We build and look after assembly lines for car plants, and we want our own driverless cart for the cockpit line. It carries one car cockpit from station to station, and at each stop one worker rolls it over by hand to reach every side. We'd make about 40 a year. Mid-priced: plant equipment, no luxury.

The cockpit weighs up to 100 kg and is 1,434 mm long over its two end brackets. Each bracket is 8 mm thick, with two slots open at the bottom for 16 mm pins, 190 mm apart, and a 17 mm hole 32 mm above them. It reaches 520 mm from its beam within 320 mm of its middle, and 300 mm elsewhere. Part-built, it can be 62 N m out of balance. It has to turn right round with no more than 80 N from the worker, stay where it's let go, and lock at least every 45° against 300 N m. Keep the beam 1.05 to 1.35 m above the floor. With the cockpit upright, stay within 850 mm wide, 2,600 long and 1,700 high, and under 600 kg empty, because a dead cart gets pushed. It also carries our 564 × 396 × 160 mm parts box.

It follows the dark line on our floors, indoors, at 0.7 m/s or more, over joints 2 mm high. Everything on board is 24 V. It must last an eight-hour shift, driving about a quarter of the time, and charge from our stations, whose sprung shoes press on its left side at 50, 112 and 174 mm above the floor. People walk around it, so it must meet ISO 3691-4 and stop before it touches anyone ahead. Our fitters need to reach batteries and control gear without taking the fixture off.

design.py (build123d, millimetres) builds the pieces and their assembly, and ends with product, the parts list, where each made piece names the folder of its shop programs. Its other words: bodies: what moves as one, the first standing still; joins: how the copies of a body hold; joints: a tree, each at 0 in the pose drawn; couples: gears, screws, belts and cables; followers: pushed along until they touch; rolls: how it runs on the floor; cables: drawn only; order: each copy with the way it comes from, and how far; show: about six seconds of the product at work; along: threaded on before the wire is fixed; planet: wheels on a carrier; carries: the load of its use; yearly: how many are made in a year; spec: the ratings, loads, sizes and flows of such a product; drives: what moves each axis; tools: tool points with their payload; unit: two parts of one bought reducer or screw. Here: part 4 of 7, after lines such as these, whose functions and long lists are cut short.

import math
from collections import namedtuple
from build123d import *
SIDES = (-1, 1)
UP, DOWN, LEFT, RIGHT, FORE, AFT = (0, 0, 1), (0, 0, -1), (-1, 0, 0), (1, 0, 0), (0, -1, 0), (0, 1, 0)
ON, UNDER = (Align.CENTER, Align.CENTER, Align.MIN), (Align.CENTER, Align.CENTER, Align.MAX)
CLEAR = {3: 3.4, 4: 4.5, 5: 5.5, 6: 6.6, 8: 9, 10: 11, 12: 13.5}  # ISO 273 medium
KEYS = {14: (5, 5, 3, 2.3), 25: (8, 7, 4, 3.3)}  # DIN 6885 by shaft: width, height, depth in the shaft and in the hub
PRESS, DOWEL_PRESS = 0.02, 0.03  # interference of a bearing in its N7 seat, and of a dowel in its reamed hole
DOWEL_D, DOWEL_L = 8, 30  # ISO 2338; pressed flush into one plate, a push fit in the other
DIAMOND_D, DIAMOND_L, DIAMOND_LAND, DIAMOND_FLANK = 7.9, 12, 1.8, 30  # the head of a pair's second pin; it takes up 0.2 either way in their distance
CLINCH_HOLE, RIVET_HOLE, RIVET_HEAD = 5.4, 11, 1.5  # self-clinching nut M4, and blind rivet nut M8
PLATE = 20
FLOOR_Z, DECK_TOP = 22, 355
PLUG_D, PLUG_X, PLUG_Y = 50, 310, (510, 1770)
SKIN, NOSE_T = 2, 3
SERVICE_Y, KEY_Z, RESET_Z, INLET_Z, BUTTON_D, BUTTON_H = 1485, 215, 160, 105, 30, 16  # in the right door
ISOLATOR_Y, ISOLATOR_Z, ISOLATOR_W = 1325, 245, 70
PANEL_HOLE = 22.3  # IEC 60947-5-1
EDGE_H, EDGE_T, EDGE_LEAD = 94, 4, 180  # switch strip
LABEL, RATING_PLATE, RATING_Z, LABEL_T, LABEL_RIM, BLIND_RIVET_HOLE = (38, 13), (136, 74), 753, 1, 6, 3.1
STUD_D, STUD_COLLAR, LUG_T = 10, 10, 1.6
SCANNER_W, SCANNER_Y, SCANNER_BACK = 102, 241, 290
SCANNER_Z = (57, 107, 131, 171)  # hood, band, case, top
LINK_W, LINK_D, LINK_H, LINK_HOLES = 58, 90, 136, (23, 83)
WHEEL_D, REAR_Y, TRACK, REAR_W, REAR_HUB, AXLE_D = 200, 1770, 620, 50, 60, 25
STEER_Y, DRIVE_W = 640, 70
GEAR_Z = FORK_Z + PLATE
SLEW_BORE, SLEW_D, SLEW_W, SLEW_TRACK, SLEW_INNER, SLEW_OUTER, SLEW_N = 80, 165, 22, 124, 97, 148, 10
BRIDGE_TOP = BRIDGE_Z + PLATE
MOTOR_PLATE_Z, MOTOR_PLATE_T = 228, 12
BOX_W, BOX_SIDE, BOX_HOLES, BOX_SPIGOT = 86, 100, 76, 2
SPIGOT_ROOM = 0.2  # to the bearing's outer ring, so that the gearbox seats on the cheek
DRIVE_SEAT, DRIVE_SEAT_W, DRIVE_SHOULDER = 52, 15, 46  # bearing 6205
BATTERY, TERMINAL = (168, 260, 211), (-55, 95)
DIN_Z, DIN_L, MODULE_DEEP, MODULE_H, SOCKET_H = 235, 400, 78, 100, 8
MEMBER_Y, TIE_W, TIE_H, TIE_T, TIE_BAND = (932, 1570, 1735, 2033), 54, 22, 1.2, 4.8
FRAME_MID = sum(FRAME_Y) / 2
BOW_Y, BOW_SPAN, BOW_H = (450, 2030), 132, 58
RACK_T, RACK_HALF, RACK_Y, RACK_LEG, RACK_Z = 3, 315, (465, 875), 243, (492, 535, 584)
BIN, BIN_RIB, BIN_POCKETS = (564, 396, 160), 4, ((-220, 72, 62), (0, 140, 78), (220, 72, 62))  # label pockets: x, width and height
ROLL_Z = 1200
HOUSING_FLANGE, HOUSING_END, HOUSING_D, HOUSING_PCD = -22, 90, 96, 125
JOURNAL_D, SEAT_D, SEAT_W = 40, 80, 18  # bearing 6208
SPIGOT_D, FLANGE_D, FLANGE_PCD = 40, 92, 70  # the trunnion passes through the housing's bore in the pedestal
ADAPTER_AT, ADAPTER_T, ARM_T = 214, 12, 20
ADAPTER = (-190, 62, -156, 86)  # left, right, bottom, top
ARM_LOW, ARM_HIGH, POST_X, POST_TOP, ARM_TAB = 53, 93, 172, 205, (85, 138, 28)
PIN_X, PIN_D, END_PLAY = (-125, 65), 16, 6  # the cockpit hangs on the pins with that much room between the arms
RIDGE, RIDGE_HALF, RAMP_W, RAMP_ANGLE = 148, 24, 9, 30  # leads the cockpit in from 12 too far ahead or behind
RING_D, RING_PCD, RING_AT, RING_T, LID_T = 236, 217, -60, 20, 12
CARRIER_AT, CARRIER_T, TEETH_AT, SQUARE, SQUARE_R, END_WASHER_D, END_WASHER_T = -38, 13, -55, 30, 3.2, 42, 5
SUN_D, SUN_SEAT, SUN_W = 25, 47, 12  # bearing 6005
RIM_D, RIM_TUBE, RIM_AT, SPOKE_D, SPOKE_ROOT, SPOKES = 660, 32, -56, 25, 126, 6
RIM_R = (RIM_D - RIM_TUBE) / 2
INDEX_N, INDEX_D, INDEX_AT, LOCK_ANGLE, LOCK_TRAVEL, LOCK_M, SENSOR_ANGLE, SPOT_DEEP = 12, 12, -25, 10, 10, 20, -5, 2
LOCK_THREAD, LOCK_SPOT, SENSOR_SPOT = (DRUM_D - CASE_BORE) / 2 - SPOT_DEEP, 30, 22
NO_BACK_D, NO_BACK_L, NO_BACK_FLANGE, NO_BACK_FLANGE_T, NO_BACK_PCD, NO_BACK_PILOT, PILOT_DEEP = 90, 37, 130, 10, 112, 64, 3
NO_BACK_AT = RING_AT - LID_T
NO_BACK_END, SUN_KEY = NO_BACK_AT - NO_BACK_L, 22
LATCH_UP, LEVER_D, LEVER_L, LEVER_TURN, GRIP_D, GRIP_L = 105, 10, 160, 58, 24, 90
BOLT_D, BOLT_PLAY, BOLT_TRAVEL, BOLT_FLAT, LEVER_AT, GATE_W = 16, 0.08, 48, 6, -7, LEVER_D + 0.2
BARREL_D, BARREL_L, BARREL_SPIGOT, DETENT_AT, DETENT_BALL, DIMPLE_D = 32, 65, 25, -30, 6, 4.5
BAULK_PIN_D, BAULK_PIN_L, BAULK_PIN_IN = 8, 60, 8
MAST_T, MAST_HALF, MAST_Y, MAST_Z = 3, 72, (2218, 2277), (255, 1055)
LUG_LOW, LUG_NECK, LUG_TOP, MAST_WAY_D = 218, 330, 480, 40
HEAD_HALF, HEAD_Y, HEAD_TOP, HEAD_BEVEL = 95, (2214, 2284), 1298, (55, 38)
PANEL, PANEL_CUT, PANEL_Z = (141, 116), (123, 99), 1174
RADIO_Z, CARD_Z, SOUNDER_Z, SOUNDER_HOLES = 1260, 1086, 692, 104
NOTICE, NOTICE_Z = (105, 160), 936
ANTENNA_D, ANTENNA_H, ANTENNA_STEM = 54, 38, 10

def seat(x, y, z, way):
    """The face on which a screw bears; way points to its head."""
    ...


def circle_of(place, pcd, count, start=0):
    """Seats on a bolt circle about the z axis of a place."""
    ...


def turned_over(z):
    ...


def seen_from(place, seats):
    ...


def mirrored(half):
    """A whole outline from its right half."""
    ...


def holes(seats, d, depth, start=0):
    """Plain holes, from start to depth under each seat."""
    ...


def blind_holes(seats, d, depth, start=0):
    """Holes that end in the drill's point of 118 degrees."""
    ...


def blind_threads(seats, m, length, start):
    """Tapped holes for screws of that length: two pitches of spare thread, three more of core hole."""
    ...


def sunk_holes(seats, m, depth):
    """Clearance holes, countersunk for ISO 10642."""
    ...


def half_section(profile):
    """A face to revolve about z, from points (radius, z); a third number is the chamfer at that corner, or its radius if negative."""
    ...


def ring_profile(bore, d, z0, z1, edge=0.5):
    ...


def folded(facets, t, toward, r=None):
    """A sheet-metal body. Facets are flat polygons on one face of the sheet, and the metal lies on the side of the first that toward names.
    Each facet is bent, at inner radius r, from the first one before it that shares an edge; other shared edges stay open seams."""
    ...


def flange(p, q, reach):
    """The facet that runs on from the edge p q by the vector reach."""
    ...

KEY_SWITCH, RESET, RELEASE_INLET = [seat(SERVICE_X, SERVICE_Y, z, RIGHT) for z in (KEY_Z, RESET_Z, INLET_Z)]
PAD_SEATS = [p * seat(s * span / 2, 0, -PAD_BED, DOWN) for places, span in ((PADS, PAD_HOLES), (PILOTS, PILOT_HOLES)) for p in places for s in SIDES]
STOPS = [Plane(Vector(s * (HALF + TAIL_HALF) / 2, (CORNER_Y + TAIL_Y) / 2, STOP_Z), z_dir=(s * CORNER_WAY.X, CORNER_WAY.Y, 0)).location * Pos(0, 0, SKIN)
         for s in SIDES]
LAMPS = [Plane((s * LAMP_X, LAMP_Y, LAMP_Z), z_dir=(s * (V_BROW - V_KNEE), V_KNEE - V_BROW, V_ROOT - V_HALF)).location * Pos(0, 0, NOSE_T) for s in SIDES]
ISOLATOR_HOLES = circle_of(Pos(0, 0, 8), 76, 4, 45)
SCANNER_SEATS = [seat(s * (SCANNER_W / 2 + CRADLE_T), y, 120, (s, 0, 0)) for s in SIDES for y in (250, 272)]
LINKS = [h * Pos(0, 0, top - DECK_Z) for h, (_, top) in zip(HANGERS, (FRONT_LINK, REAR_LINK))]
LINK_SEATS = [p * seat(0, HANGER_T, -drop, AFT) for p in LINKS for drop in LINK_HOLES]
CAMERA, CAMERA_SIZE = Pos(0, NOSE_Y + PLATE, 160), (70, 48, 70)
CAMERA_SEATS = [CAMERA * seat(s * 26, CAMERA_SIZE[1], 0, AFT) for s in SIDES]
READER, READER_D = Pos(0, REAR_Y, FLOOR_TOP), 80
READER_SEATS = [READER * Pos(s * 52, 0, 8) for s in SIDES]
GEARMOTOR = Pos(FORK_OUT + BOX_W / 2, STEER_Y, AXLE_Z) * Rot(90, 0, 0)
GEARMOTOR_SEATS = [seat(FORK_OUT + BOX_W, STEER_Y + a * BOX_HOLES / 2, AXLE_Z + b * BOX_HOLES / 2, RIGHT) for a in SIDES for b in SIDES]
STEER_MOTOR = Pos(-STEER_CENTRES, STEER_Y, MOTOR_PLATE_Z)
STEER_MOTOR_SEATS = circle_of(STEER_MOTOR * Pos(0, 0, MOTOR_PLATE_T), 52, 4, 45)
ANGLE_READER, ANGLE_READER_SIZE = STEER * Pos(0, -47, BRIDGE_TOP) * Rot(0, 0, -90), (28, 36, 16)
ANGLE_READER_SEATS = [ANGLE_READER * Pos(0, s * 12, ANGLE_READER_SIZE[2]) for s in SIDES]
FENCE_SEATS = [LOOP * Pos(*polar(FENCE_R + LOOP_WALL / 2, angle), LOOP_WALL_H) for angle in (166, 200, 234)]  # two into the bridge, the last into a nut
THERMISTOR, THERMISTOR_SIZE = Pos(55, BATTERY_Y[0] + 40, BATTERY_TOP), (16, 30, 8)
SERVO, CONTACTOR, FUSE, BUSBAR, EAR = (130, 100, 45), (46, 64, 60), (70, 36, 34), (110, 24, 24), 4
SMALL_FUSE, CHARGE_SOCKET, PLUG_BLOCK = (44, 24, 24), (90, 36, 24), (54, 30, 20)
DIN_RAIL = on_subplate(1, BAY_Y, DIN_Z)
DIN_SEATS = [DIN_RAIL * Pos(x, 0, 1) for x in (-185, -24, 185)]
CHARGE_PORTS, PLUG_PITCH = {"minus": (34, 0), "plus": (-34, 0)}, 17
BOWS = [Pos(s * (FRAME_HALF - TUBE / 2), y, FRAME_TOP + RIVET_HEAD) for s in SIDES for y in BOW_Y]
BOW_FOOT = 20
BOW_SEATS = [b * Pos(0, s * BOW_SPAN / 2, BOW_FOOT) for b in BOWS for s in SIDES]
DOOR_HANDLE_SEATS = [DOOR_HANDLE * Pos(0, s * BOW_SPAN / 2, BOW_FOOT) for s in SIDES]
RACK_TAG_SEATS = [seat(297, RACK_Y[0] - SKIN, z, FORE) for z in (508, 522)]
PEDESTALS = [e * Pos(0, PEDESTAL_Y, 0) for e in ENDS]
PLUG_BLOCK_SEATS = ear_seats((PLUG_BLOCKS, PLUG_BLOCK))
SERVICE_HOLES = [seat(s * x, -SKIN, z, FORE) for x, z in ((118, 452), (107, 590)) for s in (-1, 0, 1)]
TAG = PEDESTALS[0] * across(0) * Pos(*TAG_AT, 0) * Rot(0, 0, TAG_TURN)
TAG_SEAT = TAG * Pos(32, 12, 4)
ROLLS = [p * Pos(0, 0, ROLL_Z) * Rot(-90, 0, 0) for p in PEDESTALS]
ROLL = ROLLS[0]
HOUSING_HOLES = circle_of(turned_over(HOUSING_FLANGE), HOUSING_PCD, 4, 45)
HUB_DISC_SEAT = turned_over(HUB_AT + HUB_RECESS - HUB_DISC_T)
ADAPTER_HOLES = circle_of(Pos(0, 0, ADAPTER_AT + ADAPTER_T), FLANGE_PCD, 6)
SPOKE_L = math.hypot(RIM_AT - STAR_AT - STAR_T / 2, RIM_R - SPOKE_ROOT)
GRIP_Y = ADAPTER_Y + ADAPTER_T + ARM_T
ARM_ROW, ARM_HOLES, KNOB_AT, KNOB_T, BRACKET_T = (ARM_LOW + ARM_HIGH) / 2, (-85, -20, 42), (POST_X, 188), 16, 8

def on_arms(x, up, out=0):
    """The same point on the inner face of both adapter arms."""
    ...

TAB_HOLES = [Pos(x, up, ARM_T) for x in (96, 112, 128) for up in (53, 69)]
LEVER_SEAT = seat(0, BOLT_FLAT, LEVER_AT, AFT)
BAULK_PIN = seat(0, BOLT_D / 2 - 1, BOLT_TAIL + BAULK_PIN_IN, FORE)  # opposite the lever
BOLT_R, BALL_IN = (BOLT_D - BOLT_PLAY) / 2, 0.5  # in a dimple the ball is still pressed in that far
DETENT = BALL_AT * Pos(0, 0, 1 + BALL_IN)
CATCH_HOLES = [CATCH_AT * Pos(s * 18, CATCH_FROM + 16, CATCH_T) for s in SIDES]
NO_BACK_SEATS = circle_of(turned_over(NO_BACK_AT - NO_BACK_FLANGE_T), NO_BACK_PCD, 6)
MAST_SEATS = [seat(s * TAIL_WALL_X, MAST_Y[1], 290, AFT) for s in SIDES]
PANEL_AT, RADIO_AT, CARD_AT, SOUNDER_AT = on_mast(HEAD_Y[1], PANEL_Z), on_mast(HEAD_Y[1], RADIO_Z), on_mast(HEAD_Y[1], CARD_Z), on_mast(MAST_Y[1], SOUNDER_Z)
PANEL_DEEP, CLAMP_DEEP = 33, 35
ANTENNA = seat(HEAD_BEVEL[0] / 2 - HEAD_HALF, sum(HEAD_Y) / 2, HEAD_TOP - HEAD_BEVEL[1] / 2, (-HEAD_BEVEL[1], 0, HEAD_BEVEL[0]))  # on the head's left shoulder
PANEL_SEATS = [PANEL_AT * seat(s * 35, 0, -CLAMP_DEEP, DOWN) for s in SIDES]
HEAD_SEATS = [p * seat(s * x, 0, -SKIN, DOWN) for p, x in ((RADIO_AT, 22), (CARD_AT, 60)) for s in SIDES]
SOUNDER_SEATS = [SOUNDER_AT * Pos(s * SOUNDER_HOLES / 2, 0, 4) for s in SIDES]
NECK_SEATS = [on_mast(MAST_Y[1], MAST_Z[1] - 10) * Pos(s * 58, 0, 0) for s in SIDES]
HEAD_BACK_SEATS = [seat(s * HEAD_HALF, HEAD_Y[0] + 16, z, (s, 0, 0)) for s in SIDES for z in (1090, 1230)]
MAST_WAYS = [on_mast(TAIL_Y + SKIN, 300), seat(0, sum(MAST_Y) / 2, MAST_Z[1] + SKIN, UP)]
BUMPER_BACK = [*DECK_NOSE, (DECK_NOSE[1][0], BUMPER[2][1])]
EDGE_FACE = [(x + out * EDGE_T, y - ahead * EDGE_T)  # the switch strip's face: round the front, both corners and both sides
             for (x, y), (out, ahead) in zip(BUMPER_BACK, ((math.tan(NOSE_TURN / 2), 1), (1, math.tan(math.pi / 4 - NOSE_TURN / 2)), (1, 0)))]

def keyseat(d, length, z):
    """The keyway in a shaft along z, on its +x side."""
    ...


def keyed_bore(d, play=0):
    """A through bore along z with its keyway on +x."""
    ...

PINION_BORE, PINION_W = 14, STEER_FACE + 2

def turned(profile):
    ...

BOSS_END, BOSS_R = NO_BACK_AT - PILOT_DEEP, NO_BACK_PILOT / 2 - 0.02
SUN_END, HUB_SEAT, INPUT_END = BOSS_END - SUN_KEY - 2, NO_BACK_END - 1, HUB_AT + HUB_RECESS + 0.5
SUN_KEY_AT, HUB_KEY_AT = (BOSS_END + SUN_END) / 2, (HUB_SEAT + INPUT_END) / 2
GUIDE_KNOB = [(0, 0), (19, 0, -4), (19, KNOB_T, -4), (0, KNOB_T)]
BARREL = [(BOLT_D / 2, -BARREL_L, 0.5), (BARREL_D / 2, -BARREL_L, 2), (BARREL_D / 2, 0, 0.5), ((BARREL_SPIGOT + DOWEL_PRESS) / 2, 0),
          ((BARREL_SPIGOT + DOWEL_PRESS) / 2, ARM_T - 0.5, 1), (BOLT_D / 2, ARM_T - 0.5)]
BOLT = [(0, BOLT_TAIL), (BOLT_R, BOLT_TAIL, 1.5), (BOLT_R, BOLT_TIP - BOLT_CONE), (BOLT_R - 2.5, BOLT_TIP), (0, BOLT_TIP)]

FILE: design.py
SPOKE_WALL, RIM_WALL, COPE_R, SPOKE_SHORT = 2.5, 2.5, RIM_TUBE / 2 + 0.3, 11


def make_spoke():
    with BuildPart() as spoke:
        with BuildSketch(Plane.YZ):
            Circle(SPOKE_D / 2)
            Circle(SPOKE_D / 2 - SPOKE_WALL, mode=Mode.SUBTRACT)
        extrude(amount=SPOKE_L - SPOKE_SHORT)
        with Locations(Pos(SPOKE_L, 0, 0) * Rot(90, 0, 0)):
            Cylinder(COPE_R, 2 * SPOKE_D, mode=Mode.SUBTRACT)  # coped to the rim
    return spoke.part


def make_rim():
    with BuildPart() as rim:
        with BuildSketch(Plane.XZ):
            with Locations((RIM_R, 0)):
                Circle(RIM_TUBE / 2)
                Circle(RIM_TUBE / 2 - RIM_WALL, mode=Mode.SUBTRACT)
        revolve(axis=Axis.Z)
    return rim.part


def make_adapter_plate():
    left, right, low, high = ADAPTER
    with BuildPart() as plate:
        with BuildSketch() as outline:
            Polygon((left, low), (0, low), (right, -60), (right, high), (left, high), align=None)
            fillet(outline.vertices(), 3)
            Circle(SPIGOT_D / 2 + 0.2, mode=Mode.SUBTRACT)
            with Locations((left + 29, high - 24), (left + 29, low + 22)):
                Circle(7.5, mode=Mode.SUBTRACT)
        extrude(amount=ADAPTER_T)
        holes([*circle_of(Pos(0, 0, ADAPTER_T), FLANGE_PCD, 6), *[Pos(x, ARM_ROW, ADAPTER_T) for x in ARM_HOLES]], CLEAR[10], ADAPTER_T)
        holes([Pos(-107, up, ADAPTER_T) for up in (-31, -126)], 7, ADAPTER_T)
    return plate.part


def make_adapter_arm():
    """A bar with a ridged lug for the latch, and a gusseted post that guides the cockpit in."""
    (tab_from, tab_to, tab_low), post, ramp = ARM_TAB, 9, RAMP_W / math.tan(math.radians(RAMP_ANGLE))
    with BuildPart() as arm:
        with BuildSketch() as outline:
            Polygon((ADAPTER[0], ARM_LOW), (tab_from, ARM_LOW), (tab_from, tab_low), (tab_to, tab_low), (tab_to, ARM_LOW), (POST_X + post, ARM_LOW),
                    (POST_X + post, POST_TOP), (POST_X - post, POST_TOP), (POST_X - post, 160), (110, ARM_HIGH),
                    *mirrored([(RIDGE_HALF + 16, ARM_HIGH), (RIDGE_HALF, RIDGE)]), (ADAPTER[0], ARM_HIGH), align=None)
            fillet(outline.vertices(), 3)
        extrude(amount=ARM_T)
        with BuildSketch(Plane.YZ):
            Polygon((RIDGE - ramp, 0), (RIDGE, 0), (RIDGE, RAMP_W), align=None)
            Polygon((RIDGE - ramp, ARM_T), (RIDGE, ARM_T - RAMP_W), (RIDGE, ARM_T), align=None)
        extrude(amount=2 * RIDGE_HALF, both=True, mode=Mode.SUBTRACT)
        holes([Pos(0, LATCH_UP, ARM_T)], BARREL_SPIGOT, ARM_T)
        holes([Pos(u, ARM_ROW, ARM_T) for u in ARM_HOLES], 10, ARM_T)
        holes([Pos(u, ARM_ROW, ARM_T) for u in PIN_X], PIN_D - DOWEL_PRESS, ARM_T)
        holes([Pos(*KNOB_AT, ARM_T)], 8, ARM_T)
        holes(TAB_HOLES, CLEAR[8], ARM_T)
    return arm.part


def make_latch_barrel():
    """The lever runs in a long gate on top, and turns down to either side in a cross gate."""
    with BuildPart() as barrel:
        revolve(half_section(BARREL), Axis.Z)
        with BuildSketch(Plane((0, 0, LEVER_AT - BOLT_TRAVEL / 2), x_dir=UP, z_dir=AFT)):
            SlotCenterToCenter(BOLT_TRAVEL, GATE_W)
        extrude(amount=BARREL_D, mode=Mode.SUBTRACT)
        with BuildSketch(*[Plane(Rot(0, 0, s * LEVER_TURN) * Pos(s * BARREL_D / 2, 0, LEVER_AT) * Rot(-90, 0, 0)) for s in SIDES]):
            SlotCenterToCenter(BARREL_D, GATE_W)
        extrude(amount=BARREL_D, mode=Mode.SUBTRACT)
        holes([DETENT], 10, BARREL_D / 2, -BOLT_D / 4)
    return barrel.part


def make_latch_bolt():
    dimples = [(0, DETENT_AT + BOLT_TRAVEL), *[(s * LEVER_TURN, DETENT_AT) for s in (-1, 0, 1)]]
    with BuildPart() as bolt:
        revolve(half_section(BOLT), Axis.Z)
        with Locations(LEVER_SEAT):
            Box(BOLT_D, BOLT_D, BOLT_D, align=ON, mode=Mode.SUBTRACT)
        holes([LEVER_SEAT], 8, BOLT_D)
        holes([BAULK_PIN], BAULK_PIN_D - DOWEL_PRESS, 1, -BOLT_D)
        blind_holes([Rot(0, 0, turn) * seat(BOLT_R, 0, z, RIGHT) for turn, z in dimples], DIMPLE_D, 1.5)
    return bolt.part


def make_guide_knob():
    with BuildPart() as knob:
        revolve(half_section(GUIDE_KNOB), Axis.Z)
        sunk_holes([Pos(0, 0, KNOB_T)], 8, KNOB_T)
    return knob.part


# ---------------------------------------------------------------- display mast

def make_mast():
    web = [(x, MAST_Y[1], z) for x, z in mirrored([(MAST_HALF, MAST_Z[0]), (MAST_HALF, MAST_Z[1])])]
    reach = (0, MAST_Y[0] - MAST_Y[1], 0)
    with BuildPart() as mast:
        add(folded([web, flange(web[0], web[1], reach), flange(web[2], web[3], reach)], MAST_T, FORE))
        holes(MAST_SEATS, CLEAR[8], MAST_T)
        holes([SOUNDER_AT], 62, MAST_T)
        holes(SOUNDER_SEATS, CLINCH_HOLE, 10)
        holes(NECK_SEATS, 4, MAST_T)
    return mast.part


def make_mast_back():
    with BuildPart() as strip:
        with BuildSketch():
            Polygon(*mirrored([(MAST_HALF - MAST_T - 0.1, DECK_TOP + 7), (MAST_HALF - MAST_T - 0.1, MAST_Z[1])]), align=None)
        extrude(amount=MAST_T)
    return strip.part


def head_outline(y, inset):
    half, top = HEAD_HALF - inset, HEAD_TOP - 3 * inset
    return [(x, y, z) for x, z in mirrored([(half, MAST_Z[1] + 2 * inset), (half, top - HEAD_BEVEL[1]), (half - HEAD_BEVEL[0], top)])]


def make_head_shell():
    face = head_outline(HEAD_Y[1], 0)
    with BuildPart() as shell:
        add(folded([face, *[flange(p, q, (0, HEAD_Y[0] - HEAD_Y[1], 0)) for p, q in zip(face, face[1:] + face[:1])]], SKIN, FORE))
        with Locations(PANEL_AT):
            Box(*PANEL_CUT, 10, mode=Mode.SUBTRACT)
        holes([*HEAD_SEATS, *HEAD_BACK_SEATS], CLEAR[4], SKIN)
        holes([RADIO_AT], 14, SKIN)
        holes([ANTENNA], PANEL_HOLE, SKIN)
        holes(MAST_WAYS[1:], MAST_WAY_D, SKIN)
    return shell.part


def make_head_back():
    back = head_outline(HEAD_Y[0], SKIN)
    with BuildPart() as cover:
        add(folded([back, flange(back[0], back[1], (0, 26, 0)), flange(back[4], back[5], (0, 26, 0))], SKIN, AFT))
        holes(HEAD_BACK_SEATS, CLINCH_HOLE, 2 * SKIN)
    return cover.part


def make_notice_plate():
    with BuildPart() as plate:
        with BuildSketch():
            RectangleRounded(*NOTICE, 2)
        extrude(amount=LABEL_T)
    return plate.part


def make_panel_clamp():
    web = [(x, y, -CLAMP_DEEP) for x, y in mirrored([(PANEL_CUT[0] / 2 + 7, -15), (PANEL_CUT[0] / 2 + 7, 15)])]
    reach = (0, 0, CLAMP_DEEP - SKIN)
    with BuildPart() as clamp:
        add(folded([web, flange(web[0], web[1], reach), flange(web[2], web[3], reach)], SKIN, UP))
        holes(seen_from(PANEL_AT, PANEL_SEATS), CLEAR[4], SKIN)
    return clamp.part


CARD_SECTION = [(0, -26), (0, 26), (20, 26), (20, 15), (15, 15), (15, 10), (20, 10), (20, -10), (15, -10), (15, -15), (20, -15), (20, -26)]  # (out, up)
CARD_L = 194


def make_card_rail():
    with BuildPart() as rail:
        with BuildSketch(Plane.YZ):
            Polygon(*[(up, out) for out, up in CARD_SECTION], align=None)
        extrude(amount=CARD_L / 2, both=True)
        blind_threads(seen_from(CARD_AT, HEAD_SEATS[2:]), 4, 10, 0)
    return rail.part


# ---------------------------------------------------------------- bought parts

CAP = {3: (5.5, 2.5), 4: (7, 3), 5: (8.5, 4), 6: (10, 5), 8: (13, 6), 10: (16, 8)}  # head and key of ISO 4762
BUTTON = {4: (7.6, 2.2, 2.5), 5: (9.5, 2.75, 3), 6: (10.5, 3.3, 4), 8: (14, 4.4, 5)}  # head, height and key of ISO 7380
HEXAGON = {8: (13, 5.3), 12: (18, 7.5)}  # flats and height of ISO 4017


def hexagon(flats, z, height, mode=Mode.ADD):
    with BuildSketch(Plane.XY.offset(z), mode=Mode.PRIVATE) as outline:
        RegularPolygon(flats / 2, 6, major_radius=False)
    extrude(outline.sketch, amount=height, mode=mode)


def shank(m, length):
    return [(0, -length), (m / 2, -length, 0.1 * m)]


def sockets(seats, d=12):
    with Locations(*[s * Pos(0, 0, -3) for s in seats]):
        Cylinder(d / 2, SOCKET_H + 3, align=ON)


def make_cap_screw(m, length):
    head, key = CAP[m]
    with BuildPart() as screw:
        revolve(half_section([*shank(m, length), (m / 2, 0), (head / 2, 0), (head / 2, m, 0.1 * m), (0, m)]), Axis.Z)
        hexagon(key, m, -0.55 * m, Mode.SUBTRACT)
    return screw.part


def make_button_screw(m, length):
    head, height, key = BUTTON[m]
    with BuildPart() as screw:
        revolve(half_section([*shank(m, length), (m / 2, 0), (head / 2, 0), (head / 2, 0.3 * height), (0.33 * head, height, -0.6 * height),
                              (0, height)]), Axis.Z)
        hexagon(key, height, -0.6 * height, Mode.SUBTRACT)
    return screw.part


def make_sunk_screw(m, length):
    with BuildPart() as screw:
        revolve(half_section([*shank(m, length), (m / 2, -0.62 * m), (1.12 * m, 0), (0, 0)]), Axis.Z)
        hexagon(round(0.62 * m), 0, -0.44 * m, Mode.SUBTRACT)
    return screw.part


def make_hexagon_bolt(m, length):
    with BuildPart() as bolt:
        revolve(half_section([*shank(m, length), (m / 2, 0), (0, 0)]), Axis.Z)
        hexagon(HEXAGON[m][0], 0, HEXAGON[m][1])
    return bolt.part


def make_tapping_screw(d, length):
    head, height = 1.9 * d, 0.83 * d
    return turned([(0, -length), (0.1 * d, -length), (d / 2, 0.8 * d - length), (d / 2, 0), (head / 2, 0), (head / 2, height, -0.45 * d), (0, height)])


def make_clinch_nut():
    return turned([(2, -0.9), (CLINCH_HOLE / 2, -0.9), (CLINCH_HOLE / 2, 0), (3.95, 0), (3.95, 2), (2, 2)])


RIVET_THREAD = (-11, -19)


def make_rivet_nut():
    """As sold; setting folds its neck behind the wall."""
    neck, end = RIVET_THREAD
    return turned([(4.5, RIVET_HEAD), (8, RIVET_HEAD), (8, 0), (5.45, 0), (5.45, end, 0.4), (4, end), (4, neck), (4.5, neck)])


def make_blind_rivet(grip):
    """As set."""
    return turned([(1, 1.3), (2.2, 1.1), (3.15, 0.45), (3.15, 0), (1.5, 0), (1.5, -grip), (2.15, -grip - 0.6), (2.15, -grip - 1.8), (1.6, -grip - 3), (1, -grip - 3)])


def make_nut(m, flats, height):
    with BuildPart() as nut:
        hexagon(flats, 0, height)
        Cylinder(m / 2, height, align=ON, mode=Mode.SUBTRACT)
    return nut.part


def make_washer(bore, d, t):
    return turned(ring_profile(bore, d, 0, t, 0))


def make_sunk_washer():
    with BuildPart() as washer:
        Cylinder(END_WASHER_D / 2, END_WASHER_T, align=UNDER)
        sunk_holes([Location()], 8, END_WASHER_T)
    return washer.part


def make_dowel(d, length):
    return turned([(0, 0), (d / 2, 0, 0.1 * d), (d / 2, length, 0.1 * d), (0, length)])


def make_diamond_pin(length):
    """A dowel whose head is relieved to two lands, which face along y."""
    r, root = DIAMOND_D / 2, length - DIAMOND_L
    land = (DIAMOND_LAND / 2, math.sqrt(r ** 2 - (DIAMOND_LAND / 2) ** 2))
    slope = math.tan(math.radians(DIAMOND_FLANK))
    half = land[0] + land[1] * slope
    with BuildPart() as pin:
        revolve(half_section([(0, 0), (DOWEL_D / 2, 0, 0.8), (DOWEL_D / 2, root), (r, root), (r, length, 0.7), (0, length)]), Axis.Z)
        with BuildSketch(Plane.XY.offset(root)):
            Circle(DOWEL_D)
            Polygon((half, 0), (0, half / slope), (-half, 0), (0, -half / slope), align=None, mode=Mode.SUBTRACT)
        extrude(amount=DIAMOND_L, mode=Mode.SUBTRACT)
    return pin.part


def make_key(d, length):
    """Form A, as it lies in a shaft of that diameter along z."""
    width, height, depth, _ = KEYS[d]
    with BuildPart() as key:
        with BuildSketch(Plane((d / 2 - depth, 0, 0), x_dir=UP, z_dir=RIGHT)):
            SlotOverall(length, width)
        extrude(amount=height)
    return key.part


def make_inner_ring(bore, land, width):
    return turned(ring_profile(bore, land, 0, width, 0.3))


def make_outer_ring(land, d, width):
    """With the balls and seals, which stand back from the faces."""
    rim = d / 2 - 0.11 * (d - land) - 1
    return turned([(land / 2 + 0.05, 0.5), (rim, 0.5), (rim, 0), (d / 2, 0, 0.3), (d / 2, width, 0.3), (rim, width), (rim, width - 0.5),
                   (land / 2 + 0.05, width - 0.5)])


def make_slewing_outer_ring():
    p, h, c = SLEW_TRACK / 2 + 0.25, 6.2, SLEW_W / 2
    with BuildPart() as ring:
        revolve(half_section([(p, 0), (SLEW_D / 2, 0, 1), (SLEW_D / 2, SLEW_W, 1), (p, SLEW_W), (p, c + h), (p + h, c), (p, c - h)]), Axis.Z)
        holes(circle_of(turned_over(0), SLEW_OUTER, SLEW_N), CLEAR[5], SLEW_W)
        holes(circle_of(turned_over(0), SLEW_OUTER, SLEW_N), 9.5, 5.4)
    return ring.part


def make_slewing_inner_ring():
    p, h, c = SLEW_TRACK / 2, 6.2, SLEW_W / 2
    with BuildPart() as ring:
        revolve(half_section([(SLEW_BORE / 2, 0, 1), (p - 0.25, 0), (p - 0.25, c - h), (p, c - h), (p + h, c), (p, c + h), (p - 0.25, c + h),
                              (p - 0.25, SLEW_W), (SLEW_BORE / 2, SLEW_W, 1)]), Axis.Z)
        holes(circle_of(turned_over(0), SLEW_INNER, SLEW_N), 5, SLEW_W)
    return ring.part


TREAD_SEAT = 178


def make_tread(width):
    return turned([(TREAD_SEAT / 2, -width / 2), (WHEEL_D / 2, -width / 2, -3), (WHEEL_D / 2, width / 2, -3), (TREAD_SEAT / 2, width / 2)])


def wheel_centre(bore, boss, hub, width):
    """A cast web between hub and rim, with six ribs."""
    half = [(bore / 2, hub / 2), (boss / 2, hub / 2), (boss / 2, 3.5), (TREAD_SEAT / 2 - 7, 3.5), (TREAD_SEAT / 2 - 7, width / 2), (TREAD_SEAT / 2, width / 2)]
    revolve(half_section([*half, *[(r, -z) for r, z in half[::-1]]]), Axis.Z)
    with PolarLocations((TREAD_SEAT / 2 - 7 + boss / 2) / 2, 6, 30):
        Box(TREAD_SEAT / 2 - 5 - boss / 2, 5.5, 0.7 * width)


def make_rear_wheel_centre():
    with BuildPart() as centre:
        wheel_centre(48, 62, REAR_HUB - 1, REAR_W)
        holes([Pos(0, 0, REAR_HUB / 2), turned_over(-REAR_HUB / 2)], DRIVE_SEAT, DRIVE_SEAT_W + 0.5)
    return centre.part


def make_rear_wheel_bearings():
    half = [(AXLE_D / 2, REAR_HUB / 2), (15, REAR_HUB / 2), (15, REAR_HUB / 2 - 0.8), (DRIVE_SEAT / 2, REAR_HUB / 2 - 0.8),
            (DRIVE_SEAT / 2, REAR_HUB / 2 - 15.3), (15, REAR_HUB / 2 - 15.3)]
    return turned([*half, *[(r, -z) for r, z in half[::-1]]])


def make_drive_wheel_centre():
    with BuildPart() as centre:
        wheel_centre(AXLE_D, 60, DRIVE_W, DRIVE_W)
        keyed_bore(AXLE_D, 0.04)
    return centre.part


# Traction gearmotor: the output runs along x, the motor along z
MOTOR_AT, BRAKE_AT, PULSER_AT, PULSER_END, ROTOR_D, SLEEVE_D, MOTOR_SIDE = BOX_SIDE / 2, 145, 177, 199, 12, 40, 80
TRACTION_PORTS = {"motor": seat(0, MOTOR_SIDE / 2 + 3, 95, AFT), "brake": seat(0, 38, 163, AFT), "encoder": seat(0, 29, 187, AFT)}


def make_traction_gearbox():
    with BuildPart() as case:
        Box(BOX_W, BOX_SIDE, BOX_SIDE)
        fillet(case.edges().filter_by(Axis.X), 6)
        with BuildSketch(Plane.YZ.offset(-BOX_W / 2)):
            Circle(DRIVE_SEAT / 2 - 0.015)  # the spigot that centres it in the cheek's bearing seat
        extrude(amount=SPIGOT_ROOM - BOX_SPIGOT)
        Cylinder(SLEEVE_D / 2 + 0.03, 2 * BOX_W, rotation=(0, 90, 0), mode=Mode.SUBTRACT)
        Cylinder(ROTOR_D / 2 + 0.03, BOX_SIDE, align=ON, mode=Mode.SUBTRACT)
        holes(seen_from(GEARMOTOR, GEARMOTOR_SEATS), CLEAR[8], BOX_W)
    return case.part


def make_traction_output():
    with BuildPart() as sleeve:
        Cylinder(SLEEVE_D / 2, BOX_W + 2 * BOX_SPIGOT)
        keyed_bore(AXLE_D, 0.04)
    return sleeve.part


def make_traction_stator():
    with BuildPart() as stator:
        with BuildSketch(Plane.XY.offset(MOTOR_AT)) as outline:
            Rectangle(MOTOR_SIDE, MOTOR_SIDE)
            chamfer(outline.vertices(), 10)
        extrude(amount=BRAKE_AT - MOTOR_AT)
        sockets([TRACTION_PORTS["motor"]], 26)
        Cylinder(ROTOR_D / 2 + 0.03, BRAKE_AT, align=ON, mode=Mode.SUBTRACT)
        holes([Pos(0, 0, BRAKE_AT - 12)], 43, BRAKE_AT - MOTOR_AT - 24)
    return stator.part


def make_traction_rotor():
    r, start = ROTOR_D / 2, SLEEVE_D / 2 + 0.3
    return turned([(0, start), (r, start), (r, MOTOR_AT + 14), (21, MOTOR_AT + 14), (21, BRAKE_AT - 14), (r, BRAKE_AT - 14), (r, BRAKE_AT + 3),
                   (28, BRAKE_AT + 3), (28, BRAKE_AT + 9), (r, BRAKE_AT + 9), (r, PULSER_END - 5), (0, PULSER_END - 5)])


def with_socket(profile, port):
    with BuildPart() as unit:
        revolve(half_section(profile), Axis.Z)
        sockets([port])
    return unit.part


def make_traction_brake():
    return with_socket([(30, BRAKE_AT), (38, BRAKE_AT), (38, PULSER_AT, 1), (ROTOR_D / 2 + 1, PULSER_AT), (ROTOR_D / 2 + 1, BRAKE_AT + 9.3), (30, BRAKE_AT + 9.3)],
                       TRACTION_PORTS["brake"])


def make_traction_encoder():
    return with_socket([(ROTOR_D / 2 + 0.03, PULSER_AT), (29, PULSER_AT), (29, PULSER_END, 2), (0, PULSER_END), (0, PULSER_END - 4),
                        (ROTOR_D / 2 + 0.03, PULSER_END - 4)], TRACTION_PORTS["encoder"])


# Steering gearmotor: its face on z = 0, the shaft up
STEER_BOX, STEER_TAIL, STEER_SHAFT = -72, -150, GEAR_Z - 1 - MOTOR_PLATE_Z
STEER_PORT = seat(0, 28.5, -128, AFT)


def make_steering_gearbox():
    with BuildPart() as case:
        revolve(half_section([(9.03, 3), (20, 3), (20, 0), (31, 0, 1), (31, STEER_BOX), (4.03, STEER_BOX), (4.03, -52), (21, -52), (21, -18),
                              (9.03, -18)]), Axis.Z)
        holes(seen_from(STEER_MOTOR, STEER_MOTOR_SEATS), 5, MOTOR_PLATE_T + 12)
    return case.part


def make_steering_output():
    top = STEER_SHAFT + PINION_W - 0.5
    with BuildPart() as shaft:
        revolve(half_section([(0, -40), (20.5, -40), (20.5, -18.1), (9, -18.1), (9, STEER_SHAFT), (PINION_BORE / 2 - 0.005, STEER_SHAFT),
                              (PINION_BORE / 2 - 0.005, top, 0.5), (0, top)]), Axis.Z)
        keyseat(PINION_BORE, 16, STEER_SHAFT + PINION_W / 2)
        holes([Pos(0, 0, top)], 5, 13)
    return shaft.part


def make_steering_stator():
    return with_socket([(4.03, STEER_BOX), (28.5, STEER_BOX), (28.5, STEER_TAIL, 3), (0, STEER_TAIL), (0, STEER_TAIL + 5), (4.03, STEER_TAIL + 5),
                        (4.03, STEER_TAIL + 16), (15.5, STEER_TAIL + 16), (15.5, STEER_BOX - 10), (4.03, STEER_BOX - 10)], STEER_PORT)


def make_steering_rotor():
    return turned([(0, -40.2), (4, -40.2), (4, STEER_BOX - 11), (15, STEER_BOX - 11), (15, STEER_TAIL + 17), (4, STEER_TAIL + 17), (4, STEER_TAIL + 6),
                   (0, STEER_TAIL + 6)])


CUP_R, CUP_BOTTOM, OUTPUT_R = 30, SUN_END - 1, 20

def make_no_back_case():
    face, pilot = NO_BACK_AT - NO_BACK_FLANGE_T, BOSS_END - 0.5
    with BuildPart() as case:
        revolve(half_section([(NO_BACK_PILOT / 2, NO_BACK_AT, 0.5), (NO_BACK_FLANGE / 2, NO_BACK_AT, 0.5), (NO_BACK_FLANGE / 2, face, 1), (NO_BACK_D / 2, face),
                              (NO_BACK_D / 2, NO_BACK_END, 2), (16.03, NO_BACK_END), (16.03, NO_BACK_END + 2), (CUP_R + 0.03, NO_BACK_END + 2),
                              (CUP_R + 0.03, face), (OUTPUT_R + 0.03, face), (OUTPUT_R + 0.03, pilot), (NO_BACK_PILOT / 2, pilot)]), Axis.Z)
        holes(NO_BACK_SEATS, CLEAR[6], NO_BACK_FLANGE_T)
    return case.part


def make_no_back_input():
    rim, back, r = NO_BACK_AT - NO_BACK_FLANGE_T - 0.05, NO_BACK_END + 2.05, SUN_D / 2 - 0.02
    with BuildPart() as shaft:
        revolve(half_section([(0, CUP_BOTTOM), (OUTPUT_R, CUP_BOTTOM), (OUTPUT_R, rim), (CUP_R, rim), (CUP_R, back), (16, back), (16, HUB_SEAT), (r, HUB_SEAT),
                              (r, INPUT_END, 0.5), (0, INPUT_END)]), Axis.Z)
        keyseat(SUN_D, SUN_KEY, HUB_KEY_AT)
        blind_threads([HUB_DISC_SEAT], 8, 25, 0)
    return shaft.part


def make_no_back_output():
    with BuildPart() as sleeve:
        revolve(half_section(ring_profile(SUN_D, 2 * OUTPUT_R, CUP_BOTTOM, BOSS_END - 0.5)), Axis.Z)
        keyed_bore(SUN_D)
    return sleeve.part


def make_angle_reader():
    with BuildPart() as reader:
        Box(*ANGLE_READER_SIZE, align=ON)
        holes(seen_from(ANGLE_READER, ANGLE_READER_SEATS), CLEAR[4], ANGLE_READER_SIZE[2])
    return reader.part


def make_battery():
    with BuildPart() as battery:
        Box(*BATTERY, align=ON)
        fillet(battery.edges().filter_by(Axis.Z), 6)
        with Locations(*[(TERMINAL[0], s * TERMINAL[1], BATTERY[2]) for s in SIDES]):
            Cylinder(9, SOCKET_H, align=ON)  # M6 terminals
        with Locations(*[(0, s * 90, BATTERY[2]) for s in SIDES]):  # a carrying handle over a finger well at each end of the lid
            Box(88, 64, 34, align=UNDER, mode=Mode.SUBTRACT)
            Box(88, 16, 10, align=UNDER)
    return battery.part


def make_thermistor():
    with BuildPart() as sensor:
        Box(*THERMISTOR_SIZE, align=ON)
    return sensor.part


def make_eared_unit(size, ports, ribs=0):
    """Control gear with a screw ear at each end, and its studs, sockets and fins on its face."""
    length, width, height = size
    with BuildPart() as unit:
        Box(*size, align=ON)
        chamfer(unit.edges().group_by(Axis.Z)[-1], 2)
        Box(length + 30, min(width, 30), EAR, align=ON)
        holes([Pos(s * (length / 2 + 8), 0, EAR) for s in SIDES], CLEAR[4], EAR)
        if ribs:
            with Locations((0, 0, height)), GridLocations(8, 0, ribs, 1):
                Box(4, width, 12, align=UNDER, mode=Mode.SUBTRACT)
        if ports:
            sockets([Pos(*p, height) for p in ports.values()], 14)
    return unit.part


def make_charge_socket():
    with BuildPart() as socket:
        add(make_eared_unit(CHARGE_SOCKET, CHARGE_PORTS))
        with Locations((0, 0, CHARGE_SOCKET[2])):
            Box(36, 16, 18, align=UNDER, mode=Mode.SUBTRACT)  # the plug's mouth
    return socket.part


def make_plug_block():
    with BuildPart() as block:
        add(make_eared_unit(PLUG_BLOCK, {}))
        sockets([seat(k * PLUG_PITCH, s * PLUG_BLOCK[1] / 2, PLUG_BLOCK[2] / 2, (0, s, 0)) for k in (-1, 0, 1) for s in SIDES])
    return block.part


def make_cable_tie():  # as it lies round the tray and its leads
    with BuildPart() as tie:
        with BuildSketch(Plane.XZ):
            with Locations((0, TIE_H / 2)):
                RectangleRounded(TIE_W + 2 * TIE_T, TIE_H + 2 * TIE_T, TIE_T)
                Rectangle(TIE_W, TIE_H, mode=Mode.SUBTRACT)
        extrude(amount=TIE_BAND / 2, both=True)
    return tie.part


def make_din_rail():
    """EN 60715, 35 x 7.5."""
    with BuildPart() as rail:
        with BuildSketch(Plane.YZ):
            Polygon(*mirrored([(13.5, 0), (13.5, 6.5), (17.5, 6.5), (17.5, 7.5), (12.5, 7.5), (12.5, 1)]), align=None)
        extrude(amount=DIN_L / 2, both=True)
        holes(seen_from(DIN_RAIL, DIN_SEATS), CLEAR[5], 1)
    return rail.part


def make_rail_module(width, place, ports):
    with BuildPart() as module:
        with BuildSketch(Plane.YZ):
            Polygon(*mirrored([(17.5, 7.5), (17.5, 6.5), (15.5, 6.5), (15.5, 3), (MODULE_H / 2, 3), (MODULE_H / 2, 55), (38, 55),
                               (38, MODULE_DEEP)]), align=None)
        extrude(amount=width / 2, both=True)
        sockets(seen_from(place, ports.values()), 11)
    return module.part


def make_standoff(m, flats, length, stud):
    with BuildPart() as standoff:
        hexagon(flats, 0, length)
        Cylinder(m / 2, stud, align=UNDER)
        holes([Pos(0, 0, length)], m, 2 * m)
    return standoff.part


ISOLATOR_SPINDLE = [(0, 8), (5, 8), (5, 0), (9, 0), (9, -4), (0, -4)]


def make_isolator():
    with BuildPart() as switch:
        with BuildSketch():
            RectangleRounded(ISOLATOR_W, ISOLATOR_W, 5)
        extrude(amount=8)
        Cylinder(25, 62, align=UNDER)
        revolve(half_section(ISOLATOR_SPINDLE), Axis.Z, mode=Mode.SUBTRACT)
        holes(ISOLATOR_HOLES, CLEAR[4], 8)
    return switch.part


def make_isolator_handle():
    with BuildPart() as handle:
        revolve(half_section(ISOLATOR_SPINDLE), Axis.Z)
        with Locations((0, 0, 8)):
            Cylinder(24, 8, align=ON)
        with BuildSketch(Plane.YZ):
            Polygon((-31, 16), (20, 16), (14, 52), (-31, 52), align=None)
        extrude(amount=7, both=True)
    return handle.part


def make_door_lock():
    with BuildPart() as lock:
        revolve(half_section([*shank(8, 18), (4, 0), (14, 0), (14, 5, -3), (9, 5), (9, 1.5), (0, 1.5)]), Axis.Z)
        Box(8, 8, 5, align=ON)  # square drive
    return lock.part


def make_plug():
    return turned([(0, 1.5), (PLUG_D / 2 + 4, 1.5, -1), (PLUG_D / 2 + 4, 0), (PLUG_D / 2 + 0.02, 0), (PLUG_D / 2 + 0.02, -12, 1), (PLUG_D / 2 - 2, -12),
                   (PLUG_D / 2 - 2, -1), (0, -1)])


def make_grommet(hole, bore, t):
    """With a tapered lip, to push into a hole in sheet that lies from z = -t to 0."""
    return turned([(bore / 2, 3, -1), (hole / 2 + 3, 3, -1.5), (hole / 2 + 3, 0), (hole / 2, 0), (hole / 2, -t), (0.57 * hole, -t), (hole / 2, -t - 3),
                   (bore / 2, -t - 3)])


def make_switch_strip():
    with BuildPart() as strip:
        with BuildSketch() as plan:
            Polygon(*mirrored([*EDGE_FACE, *BUMPER_BACK[::-1]]), align=None)
            for corners, r in ((EDGE_FACE, 2 * EDGE_T), (BUMPER_BACK, EDGE_T)):
                fillet([plan.vertices().sort_by_distance((*p, 0))[0] for p in mirrored(corners[:2])], r)
        extrude(amount=EDGE_H, dir=UP)
    return strip.part


def scanner_plan(z, r):
    with BuildSketch(Plane.XY.offset(z), mode=Mode.PRIVATE) as plan:
        Circle(r)
        Rectangle(2 * r, SCANNER_BACK - SCANNER_Y, align=(Align.CENTER, Align.MIN))
    return plan.sketch


SCANNER, SCANNER_PORT = Pos(0, SCANNER_Y, 0), seat(SCANNER_W / 2, -3, 160, RIGHT)


def make_scanner_case():
    with BuildPart() as case:
        extrude(scanner_plan(SCANNER_Z[2], SCANNER_W / 2), amount=SCANNER_Z[3] - SCANNER_Z[2])
        with Locations((0, -SCANNER_W / 2, SCANNER_Z[2] + 17)):
            Box(38, 8, 24, mode=Mode.SUBTRACT)  # flat for the status lamps
        holes([seat(x, 4 - SCANNER_W / 2, SCANNER_Z[2] + 12, FORE) for x in (-11, 0, 11)], 6, 1)
        sockets([SCANNER_PORT])
    return case.part


def make_scanner_optics():
    hood, band, case, _ = SCANNER_Z
    with BuildPart() as optics:
        extrude(scanner_plan(band, SCANNER_W / 2), amount=case - band)
        revolve(half_section([(0, hood), (37, hood, -4), (47, band), (0, band)]), Axis.Z)
        holes(seen_from(SCANNER, SCANNER_SEATS), 5, 14)
    return optics.part


def make_data_link():
    with BuildPart() as link:
        Box(LINK_W, LINK_D, LINK_H, align=(Align.CENTER, Align.MAX, Align.MAX))
        fillet(link.edges().filter_by(Axis.Y), 2)
        with Locations(*[(s * LINK_W / 2, y, 0) for s in SIDES for y in (-28, -62)]):
            Box(4, 8, LINK_H, align=UNDER, mode=Mode.SUBTRACT)  # slots of its extruded case
        holes([seat(s * 17, -LINK_D, z, FORE) for s, z in ((1, -42), (-1, 9 - LINK_H))], 8, 1.5)
        holes(seen_from(LINKS[0], LINK_SEATS[:2]), 5, 15)
    return link.part


def make_line_camera():
    with BuildPart() as camera:
        Box(*CAMERA_SIZE, align=(Align.CENTER, Align.MIN, Align.CENTER))
        with Locations((0, CAMERA_SIZE[1] / 2 + 4, -CAMERA_SIZE[2] / 2)):
            Cylinder(18, 14, align=UNDER)  # lens in its ring of white lamps
        holes(seen_from(CAMERA, CAMERA_SEATS), CLEAR[6], CAMERA_SIZE[1])
    return camera.part


def make_tag_reader():
    with BuildPart() as reader:
        with BuildSketch():
            SlotOverall(124, 24)
        extrude(amount=8)
        Cylinder(READER_D / 2, 2 * PLATE - 4)
        holes(seen_from(READER, READER_SEATS), CLEAR[6], 8)
    return reader.part


SENSOR_L = 62


def make_proximity_switch():
    return turned([(0, 0), (6, 0, 0.5), (6, SENSOR_L, 1), (0, SENSOR_L)])


STEM = 32


def make_fitting_base(d, height):
    """The body of a lamp or button for a hole of 22.3."""
    return turned([(0, -STEM), (11, -STEM, 1), (11, 0), (d / 2, 0), (d / 2, height), (0, height)])


def make_dome(d, z, height):
    with BuildPart() as dome:
        with BuildSketch(Plane.XZ):
            with Locations((0, z)):
                Ellipse(d / 2, height)
                Rectangle(d, height, align=Align.MIN, mode=Mode.INTERSECT)
        revolve(axis=Axis.Z)
    return dome.part


def make_button_head(key):
    with BuildPart() as head:
        revolve(half_section([(0, BUTTON_H), (11, BUTTON_H), (11, PLATE, -2), (0, PLATE)]), Axis.Z)
        if key:
            with Locations((0, 0, PLATE)):
                Box(2.5, 9, 8, align=UNDER, mode=Mode.SUBTRACT)
    return head.part


def make_release_inlet():
    with BuildPart() as inlet:
        add(make_fitting_base(BUTTON_D, BUTTON_H))
        holes([Pos(0, 0, BUTTON_H)], 16, 12)  # the plug's mouth
    return inlet.part


def make_bow_handle():
    with BuildPart() as bow:
        with BuildSketch(Plane.YZ) as outline:
            Rectangle(BOW_SPAN + 26, BOW_H, align=(Align.CENTER, Align.MIN))
            fillet(outline.vertices().group_by(Axis.Y)[-1], 36)
            RectangleRounded(BOW_SPAN - 26, 2 * (BOW_H - 18), 18, mode=Mode.SUBTRACT)
        extrude(amount=12, both=True)
        fillet([e for e in bow.edges() if abs(abs(e.center().X) - 12) < 0.01 and e.center().Z > 1], 5)
        seats = seen_from(BOWS[0], BOW_SEATS[:2])
        holes(seats, CLEAR[8], BOW_FOOT)
        holes(seats, 14, 0, -BOW_H)
    return bow.part


def make_parts_box():
    length, width, height = BIN
    with BuildPart() as box:
        with BuildSketch():
            RectangleRounded(length - 6, width - 8, 18)
        extrude(amount=height)
        with BuildSketch(*[Plane.XY.offset(height - k * BIN_RIB) for k in (1, 3, 5)]):
            RectangleRounded(length, width - 2, 21)
        extrude(amount=BIN_RIB)  # ribbed rim
        with BuildSketch(Plane.XZ.offset(width / 2 - 4)):  # framed label pockets, each with a notch for the thumb
            for x, w, h in BIN_POCKETS:
                with Locations((x, 53)):
                    Rectangle(w, h, align=(Align.CENTER, Align.MIN))
                with Locations((x, 53 + h)):
                    Circle(8, mode=Mode.SUBTRACT)
        extrude(amount=3)
        for x, w, h in BIN_POCKETS:
            with Locations((x, 1 - width / 2, 58)):
                Box(w - 10, 3, h, align=ON, mode=Mode.SUBTRACT)
        with Locations(*[(s * (length - 6) / 2, 0, 76) for s in SIDES]):
            Box(12, 190, 44)  # grips
        with BuildSketch(Plane.XY.offset(4)):
            RectangleRounded(length - 14, width - 16, 14)
        extrude(amount=height, mode=Mode.SUBTRACT)
    return box.part


def make_tag_holder():
    with BuildPart() as holder:
        with BuildSketch():
            RectangleRounded(84, 58, 20)
            SlotArc(CenterArc((0, 0), 34, -24, 25), 8, mode=Mode.SUBTRACT)
        extrude(amount=4)
        holes(seen_from(TAG, [TAG_SEAT]), CLEAR[4], 4)
    return holder.part


def make_data_tag():
    with BuildPart() as tag:
        with BuildSketch(Plane.XY.offset(4)):
            with Locations((-4, 0)):
                RectangleRounded(52, 32, 12)
        extrude(amount=5)
    return tag.part


PLUNGER_HEX, PLUNGER_KNOB = 12, 34


def make_plunger_body():
    with BuildPart() as body:
        Cylinder(LOCK_M / 2, LOCK_THREAD, align=UNDER)
        hexagon(24, 0, PLUNGER_HEX)
        Cylinder(INDEX_D / 2 + 0.03, 4 * LOCK_THREAD, mode=Mode.SUBTRACT)
    return body.part


def make_plunger():
    low, tip = PLUNGER_HEX + 0.3, -LOCK_THREAD - LOCK_TRAVEL
    return turned([(0, tip), (INDEX_D / 2, tip, 1.5), (INDEX_D / 2, low), (11, low), (PLUNGER_KNOB / 2, low + 46, -13), (0, low + 46)])


def make_clamping_lever():
    neck = LEVER_L - GRIP_L
    return turned([*shank(8, 11), (4, 0), (LEVER_D / 2, 0), (LEVER_D / 2, neck), (GRIP_D / 2 - 2, neck, -2), (GRIP_D / 2, LEVER_L, -6), (0, LEVER_L)])


def make_detent_body():
    r = DETENT_BALL / 2 + 0.05
    with BuildPart() as body:
        revolve(half_section([(0, -19), (5, -19, 0.8), (5, 0, 0.8), (r, 0), (r, -12), (0, -12)]), Axis.Z)
        with Locations((0, 0, -19)):
            Box(10, 1.6, 4, mode=Mode.SUBTRACT)  # slot for the driver
    return body.part


def make_detent_ball():
    with BuildPart() as ball:
        Sphere(DETENT_BALL / 2)
    return ball.part


def make_touch_panel():
    with BuildPart() as panel:
        with BuildSketch():
            RectangleRounded(*PANEL, 5)
        extrude(amount=6)
        Box(PANEL_CUT[0] - 1, PANEL_CUT[1] - 1, PANEL_DEEP, align=UNDER)
        with Locations((0, 10, 6)):
            Box(*SCREEN, 2, align=UNDER, mode=Mode.SUBTRACT)
        with Locations((0, -40, 6)), GridLocations(21, 0, 4, 1):
            Box(15, 10, 1, align=ON)  # function keys
        holes(seen_from(PANEL_AT, PANEL_SEATS), 4, 12)
    return panel.part


SCREEN = (96, 64)


def make_screen():
    with BuildPart() as screen:
        with Locations((0, 10, 6)):
            Box(*SCREEN, 2, align=UNDER)
    return screen.part


def make_radio():
    with BuildPart() as radio:
        with BuildSketch():
            with Locations((0, 8)):
                RectangleRounded(66, 32, 4)
            with GridLocations(34, 0, 2, 1), Locations((0, -8)):
                Circle(16)
        extrude(amount=22)
        holes(seen_from(RADIO_AT, HEAD_SEATS[:2]), 4, 13)
    return radio.part


def make_antenna():
    r = ANTENNA_D / 2
    return turned([(0, -ANTENNA_STEM), (11, -ANTENNA_STEM, 1), (11, 0), (r, 0), (r, ANTENNA_H, 2 - r), (0, ANTENNA_H)])


def make_sounder():
    with BuildPart() as sounder:
        revolve(half_section([(0, -25), (30, -25), (30, 0), (46, 0), (46, 8, -3), (33, 8), (28, 26, -10), (0, 26)]), Axis.Z)
        with BuildSketch():
            SlotOverall(SOUNDER_HOLES + 14, 14)
        extrude(amount=4)
        holes(seen_from(SOUNDER_AT, SOUNDER_SEATS), CLEAR[4], 4)
    return sounder.part


# ---------------------------------------------------------------- the load: a car cockpit, drawn about the roll axis with y from its middle

COCKPIT = Pos(0, FRAME_MID, ROLL_Z)
BEAM_HALF, BEAM_X, BEAM_D, COLUMN_Y = FRAME_MID - GRIP_Y - END_PLAY / 2, -20, 56, 918 - FRAME_MID


def rod(points, d, bend):
    """A round rod along a path with bent corners."""
    with BuildLine(mode=Mode.PRIVATE) as path:
        FilletPolyline(*points, radius=bend)
    add(Solid.sweep(Face(Wire.make_circle(d / 2, Plane(points[0], z_dir=path.wire() % 0))), path.wire()))


def make_cockpit_beam():
    """Its end brackets hook over the locating pins by slots with wide mouths, and their slanted corners run down the guide knobs."""
    sill, edge, half = 35, KNOB_AT[0] - 24, PIN_D / 2 + 0.2
    with BuildPart() as beam:
        with BuildSketch(*[Plane.XZ.offset(y) for y in (-BEAM_HALF, BEAM_HALF - BRACKET_T)]):
            Polygon((-160, sill), (-75, sill), (-60, -40), (20, -40), (36, sill), (edge - 36, sill), (edge, 100), (edge, 150), (110, 150), (40, 128), (-75, 128),
                    (-160, 95), align=None)
            with Locations(*[(x, ARM_ROW - 0.2) for x in PIN_X]):
                Circle(half, mode=Mode.SUBTRACT)
                Polygon(*mirrored([(22, sill - ARM_ROW), (half, -13), (half, 0)]), align=None, mode=Mode.SUBTRACT)
            with Locations((0, LATCH_UP)):
                Circle(BOLT_D / 2 + 0.5, mode=Mode.SUBTRACT)
        extrude(amount=BRACKET_T)
        with Locations((BEAM_X, 0, 0)):
            Cylinder(BEAM_D / 2, 2 * BEAM_HALF, rotation=(90, 0, 0))
    return beam.part


DASH = [(-640, -70, 134), (-380, -160, 168), (0, -222, 192), (330, -242, 192), (640, -150, 150)]  # y, windscreen edge, crown


def dash_section(y, lip, crown, wall):
    """The dash's skin, from the windscreen's edge over the crown and down to the knees."""
    def skin(depth):
        return [Vector(x, y, z) for x, z in ((lip + depth / 2, crown - 26 - depth), (0.6 * lip, crown - 8 - depth), (20, crown - depth),
                                             (110, crown - 14 - depth), (170 - depth, 70), (150 - depth, -60))]
    a, b = skin(0), skin(wall)
    return Wire([Edge.make_spline(a), Edge.make_line(a[-1], b[-1]), Edge.make_spline(b[::-1]), Edge.make_line(b[0], a[0])])


def make_cockpit_dash():
    with BuildPart() as dash:
        add(Solid.make_loft([dash_section(*row, 12) for row in DASH]))
        with Locations(*[(BEAM_X + BEAM_D / 2, y, 0) for y in (-560, 560)]):
            Box(166, 30, 30, align=(Align.MIN, Align.CENTER, Align.CENTER))  # stays to the beam
        with Locations((150, COLUMN_Y, -30)):
            Cone(62, 48, 120, rotation=(0, 78, 0), align=ON)  # column shroud
    return dash.part


LINING = [(-400, -135, 20, 96, 130), (-230, -170, -40, 92, 148), (-60, -215, -90, 80, 156), (120, -240, -130, 70, 158),
          (280, -236, -140, 90, 158)]  # y, x from and to, z from and to


def make_cockpit_lining():
    with BuildPart() as lining:
        for y, x0, x1, z0, z1 in LINING:
            with BuildSketch(Plane.XZ.offset(-y)):
                with Locations(((x0 + x1) / 2, (z0 + z1) / 2)):
                    Ellipse((x1 - x0) / 2, (z1 - z0) / 2)
        loft()
        with Locations((BEAM_X, -380, BEAM_D / 2)):
            Cylinder(6, 84, align=ON)
    return lining.part


HEATER_Y, BLOWER_AT = -215, (-280, -120, -135)


def make_cockpit_heater():
    beam = BEAM_X - BEAM_D / 2
    with BuildPart() as heater:
        with BuildSketch(Plane.XZ.offset(-HEATER_Y)) as outline:
            Polygon((-275, -372), (-205, -400), (-150, -445), (-70, -425), (120, -440), (120, -80), (-60, -80), (-60, 0), (beam, 0), (beam, 42), (-285, 42),
                    (-285, -160), (-255, -230), align=None)
            fillet(outline.vertices().sort_by_distance((-285, 42, 0))[0], 130)
            fillet([v for v in outline.vertices() if v.Y < -390], 40)
        extrude(amount=-350)
        with Locations(*[Pos(-266, y, -300) * Rot(0, 8, 0) for y in range(-190, 120, 50)]):
            Box(16, 8, 130)  # ribs
        with Locations(*[Pos(x, HEATER_Y, -315) * Rot(0, 8, 0) for x in (-225, -175)]):
            Box(8, 16, 110)
        with Locations(*[(x, HEATER_Y, z) for x, z in ((-205, 8), (-128, -5), (-195, -128), (-150, -128))]):
            Box(34, 24, 24, rotation=(0, 25, 0))  # plugs and flap motors
        with Locations(Pos(BLOWER_AT) * Rot(0, -90, 0)):
            add(turned([(0, -40), (104, -40), (104, -8, -8), (92, -8), (92, 8, -6), (80, 8), (80, 24, -8), (58, 30), (54, 62, -8), (0, 62)]))  # blower
        with BuildSketch(Plane.YZ.offset(-240)):
            with Locations((70, -95)):
                RectangleRounded(140, 195, 18)
        extrude(amount=-112)  # air intake
        with BuildSketch(Plane.YZ.offset(-290)):
            with Locations((70, -95)):
                RectangleRounded(116, 165, 10)
        extrude(amount=-65, mode=Mode.SUBTRACT)
        with BuildSketch(Plane.XZ.offset(-HEATER_Y)) as duct:
            Polygon((-26, -272), (48, -272), (48, -335), (10, -335), align=None)
            fillet(duct.vertices(), 10)
        extrude(amount=-30, mode=Mode.SUBTRACT)  # footwell outlet
    return heater.part


def make_cockpit_shaft():
    x, top, low = -130, -150, -500
    bellows = [(r, z) for k in range(10) for r, z in ((15, -230 - 11 * k), (20, -233 - 11 * k), (20, -237 - 11 * k))]
    with BuildPart() as shaft:
        with Locations((x, COLUMN_Y, 0)):
            add(turned([(0, top), (22, top, -8), (22, top - 45, -8), (14, top - 52), *bellows, (15, -341), (15, -425), (23, -432), (23, -470, -6), (17, -474),
                        (17, low, 2), (0, low)]))
        holes([seat(x, COLUMN_Y - 30, z, FORE) for z in (top - 20, -452)], 20, 60)  # the yokes' eyes
        rod([(x, COLUMN_Y, top - 6), (x + 50, COLUMN_Y, top + 40), (BEAM_X, COLUMN_Y, -60), (BEAM_X, COLUMN_Y, -BEAM_D / 2)], 24, 20)
    return shaft.part


def make_cockpit_pipe():
    with BuildPart() as pipe:
        rod([(x, HEATER_Y - out, z) for x, out, z in ((-178, 0, -235), (-178, 35, -235), (-135, 35, -305), (0, 35, -392), (0, 0, -392))], 18, 14)
    return pipe.part


def make_cockpit_harness():
    with BuildPart() as harness:
        rod([(x, HEATER_Y - out, z) for x, out, z in ((-245, 0, -48), (-245, 45, -48), (-200, 45, -62), (-120, 45, -72), (-62, 45, -52))], 38, 20)
    return harness.part


# ---------------------------------------------------------------- assembly

BOTH_HOUSINGS = [r * s for r in ROLLS for s in HOUSING_HOLES]
BOTH_ADAPTERS = [r * s for r in ROLLS for s in ADAPTER_HOLES]
SERVICE_SEATS = [p * s for p in PEDESTALS for s in SERVICE_HOLES]
ROLL_BEARINGS = [r * Pos(0, 0, z) for r in ROLLS for z in (HOUSING_FLANGE, HOUSING_END - SEAT_W)]
SUN_BEARING = ROLL * Pos(0, 0, RING_AT - SUN_W)
KNOBS = on_arms(*KNOB_AT)
FITTING_NUTS = [*[p * turned_over(-NOSE_T) for p in LAMPS], *[p * turned_over(-SKIN) for p in STOPS], *[p * turned_over(-NOSE_T) for p in (KEY_SWITCH, RESET)],
                ANTENNA * turned_over(-SKIN), RELEASE_INLET * turned_over(-NOSE_T)]
DOOR_HANDLE_NUTS = [s * turned_over(-BOW_FOOT - SKIN) for s in DOOR_HANDLE_SEATS]
TRAY_NUTS = [Pos(s.position.X, s.position.Y, 0) * turned_over(BRIDGE_TOP) for s in (FENCE_SEATS[2], *PLUG_BLOCK_SEATS[2:])]
CATCH_SEATS = [p * s for p in PEDESTALS for s in CATCH_HOLES]
PAD_WASHERS = [s * Pos(0, 0, STUD_COLLAR) for s in PAD_SEATS]  # where a lead ends, its ring terminal lies in the washer's place
RACK_TAG_NUTS = [s * turned_over(-SKIN - RACK_T) for s in RACK_TAG_SEATS]
